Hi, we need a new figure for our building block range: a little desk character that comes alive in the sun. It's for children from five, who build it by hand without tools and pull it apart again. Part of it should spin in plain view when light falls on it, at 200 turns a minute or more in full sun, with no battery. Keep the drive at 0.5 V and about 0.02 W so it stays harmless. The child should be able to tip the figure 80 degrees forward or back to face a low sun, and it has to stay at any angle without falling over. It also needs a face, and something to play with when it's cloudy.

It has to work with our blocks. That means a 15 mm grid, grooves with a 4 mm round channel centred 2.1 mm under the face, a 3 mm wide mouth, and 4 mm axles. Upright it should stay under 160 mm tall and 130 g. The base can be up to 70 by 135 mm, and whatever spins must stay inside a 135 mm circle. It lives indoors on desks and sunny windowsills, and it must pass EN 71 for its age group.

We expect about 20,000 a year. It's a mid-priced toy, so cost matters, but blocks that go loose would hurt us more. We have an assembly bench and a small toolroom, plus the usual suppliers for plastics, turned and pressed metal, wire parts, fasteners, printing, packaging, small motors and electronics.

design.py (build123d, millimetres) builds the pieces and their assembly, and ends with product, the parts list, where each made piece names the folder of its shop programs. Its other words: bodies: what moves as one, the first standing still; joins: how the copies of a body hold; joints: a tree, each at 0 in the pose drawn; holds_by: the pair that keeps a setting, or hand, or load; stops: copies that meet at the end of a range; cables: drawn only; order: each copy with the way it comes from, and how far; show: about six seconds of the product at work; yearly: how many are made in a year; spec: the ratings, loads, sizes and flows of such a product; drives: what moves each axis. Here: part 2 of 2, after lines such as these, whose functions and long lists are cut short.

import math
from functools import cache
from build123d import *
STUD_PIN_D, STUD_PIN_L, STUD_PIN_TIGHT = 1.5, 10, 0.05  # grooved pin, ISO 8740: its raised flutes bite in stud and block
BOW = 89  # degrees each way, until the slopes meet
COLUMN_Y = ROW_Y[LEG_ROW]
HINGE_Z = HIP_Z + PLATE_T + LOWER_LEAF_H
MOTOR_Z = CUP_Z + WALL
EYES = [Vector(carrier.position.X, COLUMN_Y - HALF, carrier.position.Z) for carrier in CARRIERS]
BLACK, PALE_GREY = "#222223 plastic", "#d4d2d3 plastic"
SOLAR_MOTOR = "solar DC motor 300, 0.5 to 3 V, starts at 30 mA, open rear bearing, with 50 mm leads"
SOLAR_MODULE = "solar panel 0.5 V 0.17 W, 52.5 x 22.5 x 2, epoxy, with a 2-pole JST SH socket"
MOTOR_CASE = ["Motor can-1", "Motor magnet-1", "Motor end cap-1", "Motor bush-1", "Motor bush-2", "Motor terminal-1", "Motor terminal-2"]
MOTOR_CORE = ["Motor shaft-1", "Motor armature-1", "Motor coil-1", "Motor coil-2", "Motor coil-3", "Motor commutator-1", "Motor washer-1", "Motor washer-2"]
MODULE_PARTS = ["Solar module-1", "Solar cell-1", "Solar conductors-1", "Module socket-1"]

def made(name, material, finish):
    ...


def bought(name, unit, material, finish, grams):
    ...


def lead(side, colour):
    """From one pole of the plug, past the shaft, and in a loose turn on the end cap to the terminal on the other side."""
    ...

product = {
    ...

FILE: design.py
    "pieces": {
        **made("Base plate", "ABS", BLACK),
        **made("Long block", "PA6", PALE_GREY),
        **made("Block stud", "PA6", BLACK),
        **bought("Stud pin", f"grooved pin {STUD_PIN_D} x {STUD_PIN_L}, steel, ISO 8740", "steel", "zinc steel", 0.14),
        **made("Foot", "ABS", "#ff8a3c plastic"),
        **made("Bore block", "PA6", PALE_GREY),
        **made("Groove plate", "PA6", BLACK),
        **made("Lower leaf", "PA6", BLACK),
        **made("Upper leaf", "PA6", BLACK),
        **made("Hinge pin", "acetal (POM)", BLACK),
        **made("Neck block", "PA6", BLACK),
        **made("Jaw block", "PA6", BLACK),
        **made("Mouth plate", "ABS", BLACK),
        **made("Mouth label", "PET", "white plastic"),
        **made("Head block", "PA6", "#4a4a4b plastic"),
        **made("Angle block", "PA6", BLACK),
        **made("Eye rim", "ABS", "#76777e plastic"),
        **made("Eye pin", "acetal (POM)", BLACK),
        **made("Shaft adapter", "acetal (POM)", BLACK),
        **made("Motor cup", "ABS", BLACK),
        **made("Blade body", "ABS", BLACK),
        **made("Blade label", "PET", "#3a3c3b plastic"),
        **bought("Solar module", SOLAR_MODULE, "fibreglass and epoxy", "black plastic", 3.5),
        **bought("Solar cell", SOLAR_MODULE, "silicon", "#8d9096 plastic", 0.8),
        **bought("Solar conductors", SOLAR_MODULE, "tinned copper", "tinned", 0.3),
        **bought("Module socket", SOLAR_MODULE, "PA6", "#e8e2c4 plastic", 0.05),
        **bought("Lead plug", "crimp plug JST SHR-02V-S-B, 2 poles, keyed, 1 A", "PBT", "white plastic", 0.04),
        **bought("Motor can", SOLAR_MOTOR, "steel", "zinc steel", 8.4),
        **bought("Motor magnet", SOLAR_MOTOR, "ferrite", "dark grey", 4.7),
        **bought("Motor end cap", SOLAR_MOTOR, "PA6", "#e8e2c4 plastic", 0.8),
        **bought("Motor bush", SOLAR_MOTOR, "sintered bronze", "bronze", 0.2),
        **bought("Motor terminal", SOLAR_MOTOR, "phosphor bronze", "brass", 0.06),
        **bought("Motor shaft", SOLAR_MOTOR, "steel", "steel", 0.5),
        **bought("Motor armature", SOLAR_MOTOR, "steel", "steel", 3.2),
        **bought("Motor coil", SOLAR_MOTOR, "copper", "copper", 0.9),
        **bought("Motor commutator", SOLAR_MOTOR, "copper", "copper", 0.2),
        **bought("Motor washer", SOLAR_MOTOR, "PET", "white plastic", 0.01),
    },
    "bodies": {
        "stand": ["Base plate-1", "Long block-1", "Block stud-1", "Stud pin-1", "Foot-1", "Bore block-1", "Groove plate-1", "Lower leaf-1"],
        "head": [
            "Upper leaf-1", "Hinge pin-1", "Groove plate-2", "Neck block-1", "Jaw block-1", "Block stud-2", "Stud pin-2", "Mouth plate-1", "Mouth label-1",
            "Head block-1", "Angle block-1", "Angle block-2", "Bore block-2", "Bore block-3", "Eye pin-1", "Eye pin-2", "Shaft adapter-1", *MOTOR_CORE,
        ],
        "rotor": ["Motor cup-1", "Blade body-1", "Blade label-1", "Blade label-2", *MODULE_PARTS, "Lead plug-1", *MOTOR_CASE],
        "right eye": ["Eye rim-1"],
        "left eye": ["Eye rim-2"],
    },
    # The labels are self-adhesive; cup and blade body are solvent-bonded.
    "joins": [
        ["Block stud-1", "Long block-1", "press"],
        ["Stud pin-1", "Block stud-1", "press"],
        ["Stud pin-1", "Long block-1", "press"],
        ["Block stud-1", "Base plate-1", "press"],
        ["Foot-1", "Base plate-1", "press"],
        ["Bore block-1", "Long block-1", "press"],
        ["Bore block-1", "Groove plate-1", "press"],
        ["Lower leaf-1", "Groove plate-1", "press"],
        ["Hinge pin-1", "Upper leaf-1", "snap"],
        ["Upper leaf-1", "Groove plate-2", "press"],
        ["Neck block-1", "Groove plate-2", "press"],
        ["Neck block-1", "Jaw block-1", "press"],
        ["Block stud-2", "Jaw block-1", "press"],
        ["Stud pin-2", "Block stud-2", "press"],
        ["Stud pin-2", "Jaw block-1", "press"],
        ["Block stud-2", "Mouth plate-1", "press"],
        ["Mouth label-1", "Mouth plate-1", "glue"],
        ["Head block-1", "Jaw block-1", "press"],
        ["Angle block-1", "Head block-1", "press"],
        ["Angle block-2", "Head block-1", "press"],
        ["Bore block-2", "Angle block-1", "press"],
        ["Bore block-3", "Angle block-2", "press"],
        ["Eye pin-1", "Bore block-2", "snap"],
        ["Eye pin-2", "Bore block-3", "snap"],
        ["Shaft adapter-1", "Head block-1", "press"],
        ["Motor shaft-1", "Shaft adapter-1", "press"],
        ["Motor can-1", "Motor cup-1", "press"],
        ["Blade body-1", "Motor cup-1", "glue"],
        ["Solar cell-1", "Solar module-1", "glue"],
        ["Lead plug-1", "Module socket-1", "press"],
        ["Solar module-1", "Blade body-1", "glue"],
        ["Blade label-1", "Blade body-1", "glue"],
        ["Blade label-2", "Blade body-1", "glue"],
    ],
    "joints": [
        {"name": "bow", "type": "hinge", "on": "stand", "moves": "head", "at": [0, COLUMN_Y, HINGE_Z], "axis": [1, 0, 0], "range": [-BOW, BOW], "holds_by": ["Hinge pin-1", "Lower leaf-1"]},
        {"name": "rotor", "type": "hinge", "on": "head", "moves": "rotor", "at": [0, COLUMN_Y, MOTOR_Z], "axis": [0, 0, 1]},
        {"name": "right eye", "type": "hinge", "on": "head", "moves": "right eye", "at": list(EYES[0]), "axis": [0, 1, 0]},
        {"name": "left eye", "type": "hinge", "on": "head", "moves": "left eye", "at": list(EYES[1]), "axis": [0, 1, 0]},
    ],
    "stops": [{"joint": "bow", "at": end, "between": ["Upper leaf-1", "Lower leaf-1"]} for end in (-BOW, BOW)],
    # Direct drive, used in reverse: the shaft stands in the head and the can turns. At 0.5 V it stalls at 0.24 mN m and runs free at 400 rpm;
    # the rotor's weight and the air take 0.07 mN m, which leaves about 280 rpm. These are estimates, from 7.5 ohms and 6.5 mN m/A.
    "drives": [{"joint": "rotor", "by": ["Motor shaft-1", "Motor can-1"], "rated": 0.0001, "peak": 0.00024, "speed": 2400, "brake": False}],
    # One rail: the solar module, 0.5 V and 0.35 A in full sun, plugged straight to the motor, which takes about 40 mA running and 67 mA stalled.
    # Red lead: the plug's plus pole to one terminal. Black lead: the other terminal to the minus pole. Both are 50 mm long, and turn with the rotor.
    # There is no driver, switch, sensor or brake: shade stops it.
    "cables": [lead(1, "red"), lead(-1, "black")],
    # The adapter is pressed on while the cup is open and an anvil stands on the shaft's rear end. The motor's plug comes up through the tray's well
    # and reaches 40 mm over its rim; it is plugged in there, the rotor is tried under a lamp, and only then is the module glued in.
    "order": [
        {"group": "leg", "steps": [
            {"put": ["Long block-1"]},
            {"put": ["Block stud-1"], "from": [0, 0, -1], "travel": 10},
            {"put": ["Stud pin-1"], "from": [0, 0, -1], "travel": 12},
        ]},
        {"group": "jaw", "steps": [
            {"put": ["Jaw block-1"]},
            {"put": ["Block stud-2"], "from": [0, -1, 0], "travel": 10},
            {"put": ["Stud pin-2"], "from": [0, -1, 0], "travel": 12},
        ]},
        {"group": "hinge", "steps": [
            {"put": ["Upper leaf-1"]},
            {"put": ["Lower leaf-1"], "from": [0, 0, -1], "travel": 12},
            {"put": ["Hinge pin-1"], "from": [-1, 0, 0], "travel": 35},
        ]},
        {"group": "rotor unit", "steps": [
            {"put": ["Motor cup-1"]},
            {"put": MOTOR_CASE + MOTOR_CORE, "from": [0, 0, 1], "travel": 28},
            {"put": ["Shaft adapter-1"], "from": [0, 0, -1], "travel": 10},
            {"put": ["Blade body-1"], "from": [0, 0, 1], "travel": 10},
            {"group": "module", "steps": [
                {"put": MODULE_PARTS},
                {"put": ["Lead plug-1"], "from": [0, -1, 0], "travel": 6},
            ]},
            {"put": ["@module"], "from": [0, 0, 1], "travel": 12},
            {"put": ["Blade label-1", "Blade label-2"], "from": [0, 0, 1], "travel": 5},
        ]},
        {"put": ["Base plate-1"]},
        {"put": ["@leg"], "from": [-1, 0, 0], "travel": 45},
        {"put": ["Foot-1"], "from": [1, 0, 0], "travel": 50},
        {"put": ["Bore block-1"], "from": [0, -1, 0], "travel": 20},
        {"put": ["Groove plate-1"], "from": [0, -1, 0], "travel": 20},
        {"put": ["@hinge"], "from": [0, -1, 0], "travel": 20},
        {"put": ["Groove plate-2"], "from": [0, -1, 0], "travel": 20},
        {"put": ["Neck block-1"], "from": [0, 1, 0], "travel": 20},
        {"put": ["@jaw"], "from": [0, -1, 0], "travel": 20},
        {"put": ["Mouth plate-1"], "from": [0, 0, 1], "travel": 20},
        {"put": ["Mouth label-1"], "from": [0, -1, 0], "travel": 5},
        {"put": ["Head block-1"], "from": [0, 1, 0], "travel": 20},
        {"put": ["Angle block-1", "Angle block-2"], "from": [0, 1, 0], "travel": 20},
        {"put": ["Bore block-2", "Bore block-3"], "from": [0, 1, 0], "travel": 20},
        {"put": ["Eye rim-1", "Eye rim-2"], "from": [0, -1, 0], "travel": 20},
        {"put": ["Eye pin-1", "Eye pin-2"], "from": [0, -1, 0], "travel": 45},
        {"put": ["@rotor unit"], "from": [0, 0, 1], "travel": 25},
    ],
    # Only the rotor is driven: a hand sets the bow, and a finger turns the eyes.
    "show": [
        {"move": {"rotor": -540}, "seconds": 1.5, "steady": True},
        {"move": {"bow": 50, "rotor": -1080, "right eye": 180, "left eye": -180}, "seconds": 1.5, "steady": True},
        {"move": {"bow": -45, "rotor": -1800}, "seconds": 2, "steady": True},
        {"move": {"bow": 0, "rotor": -2160}, "seconds": 1, "steady": True},
    ],
    "spec": {"grams": 110, "volts": 0.5, "watts": 0.02},
}
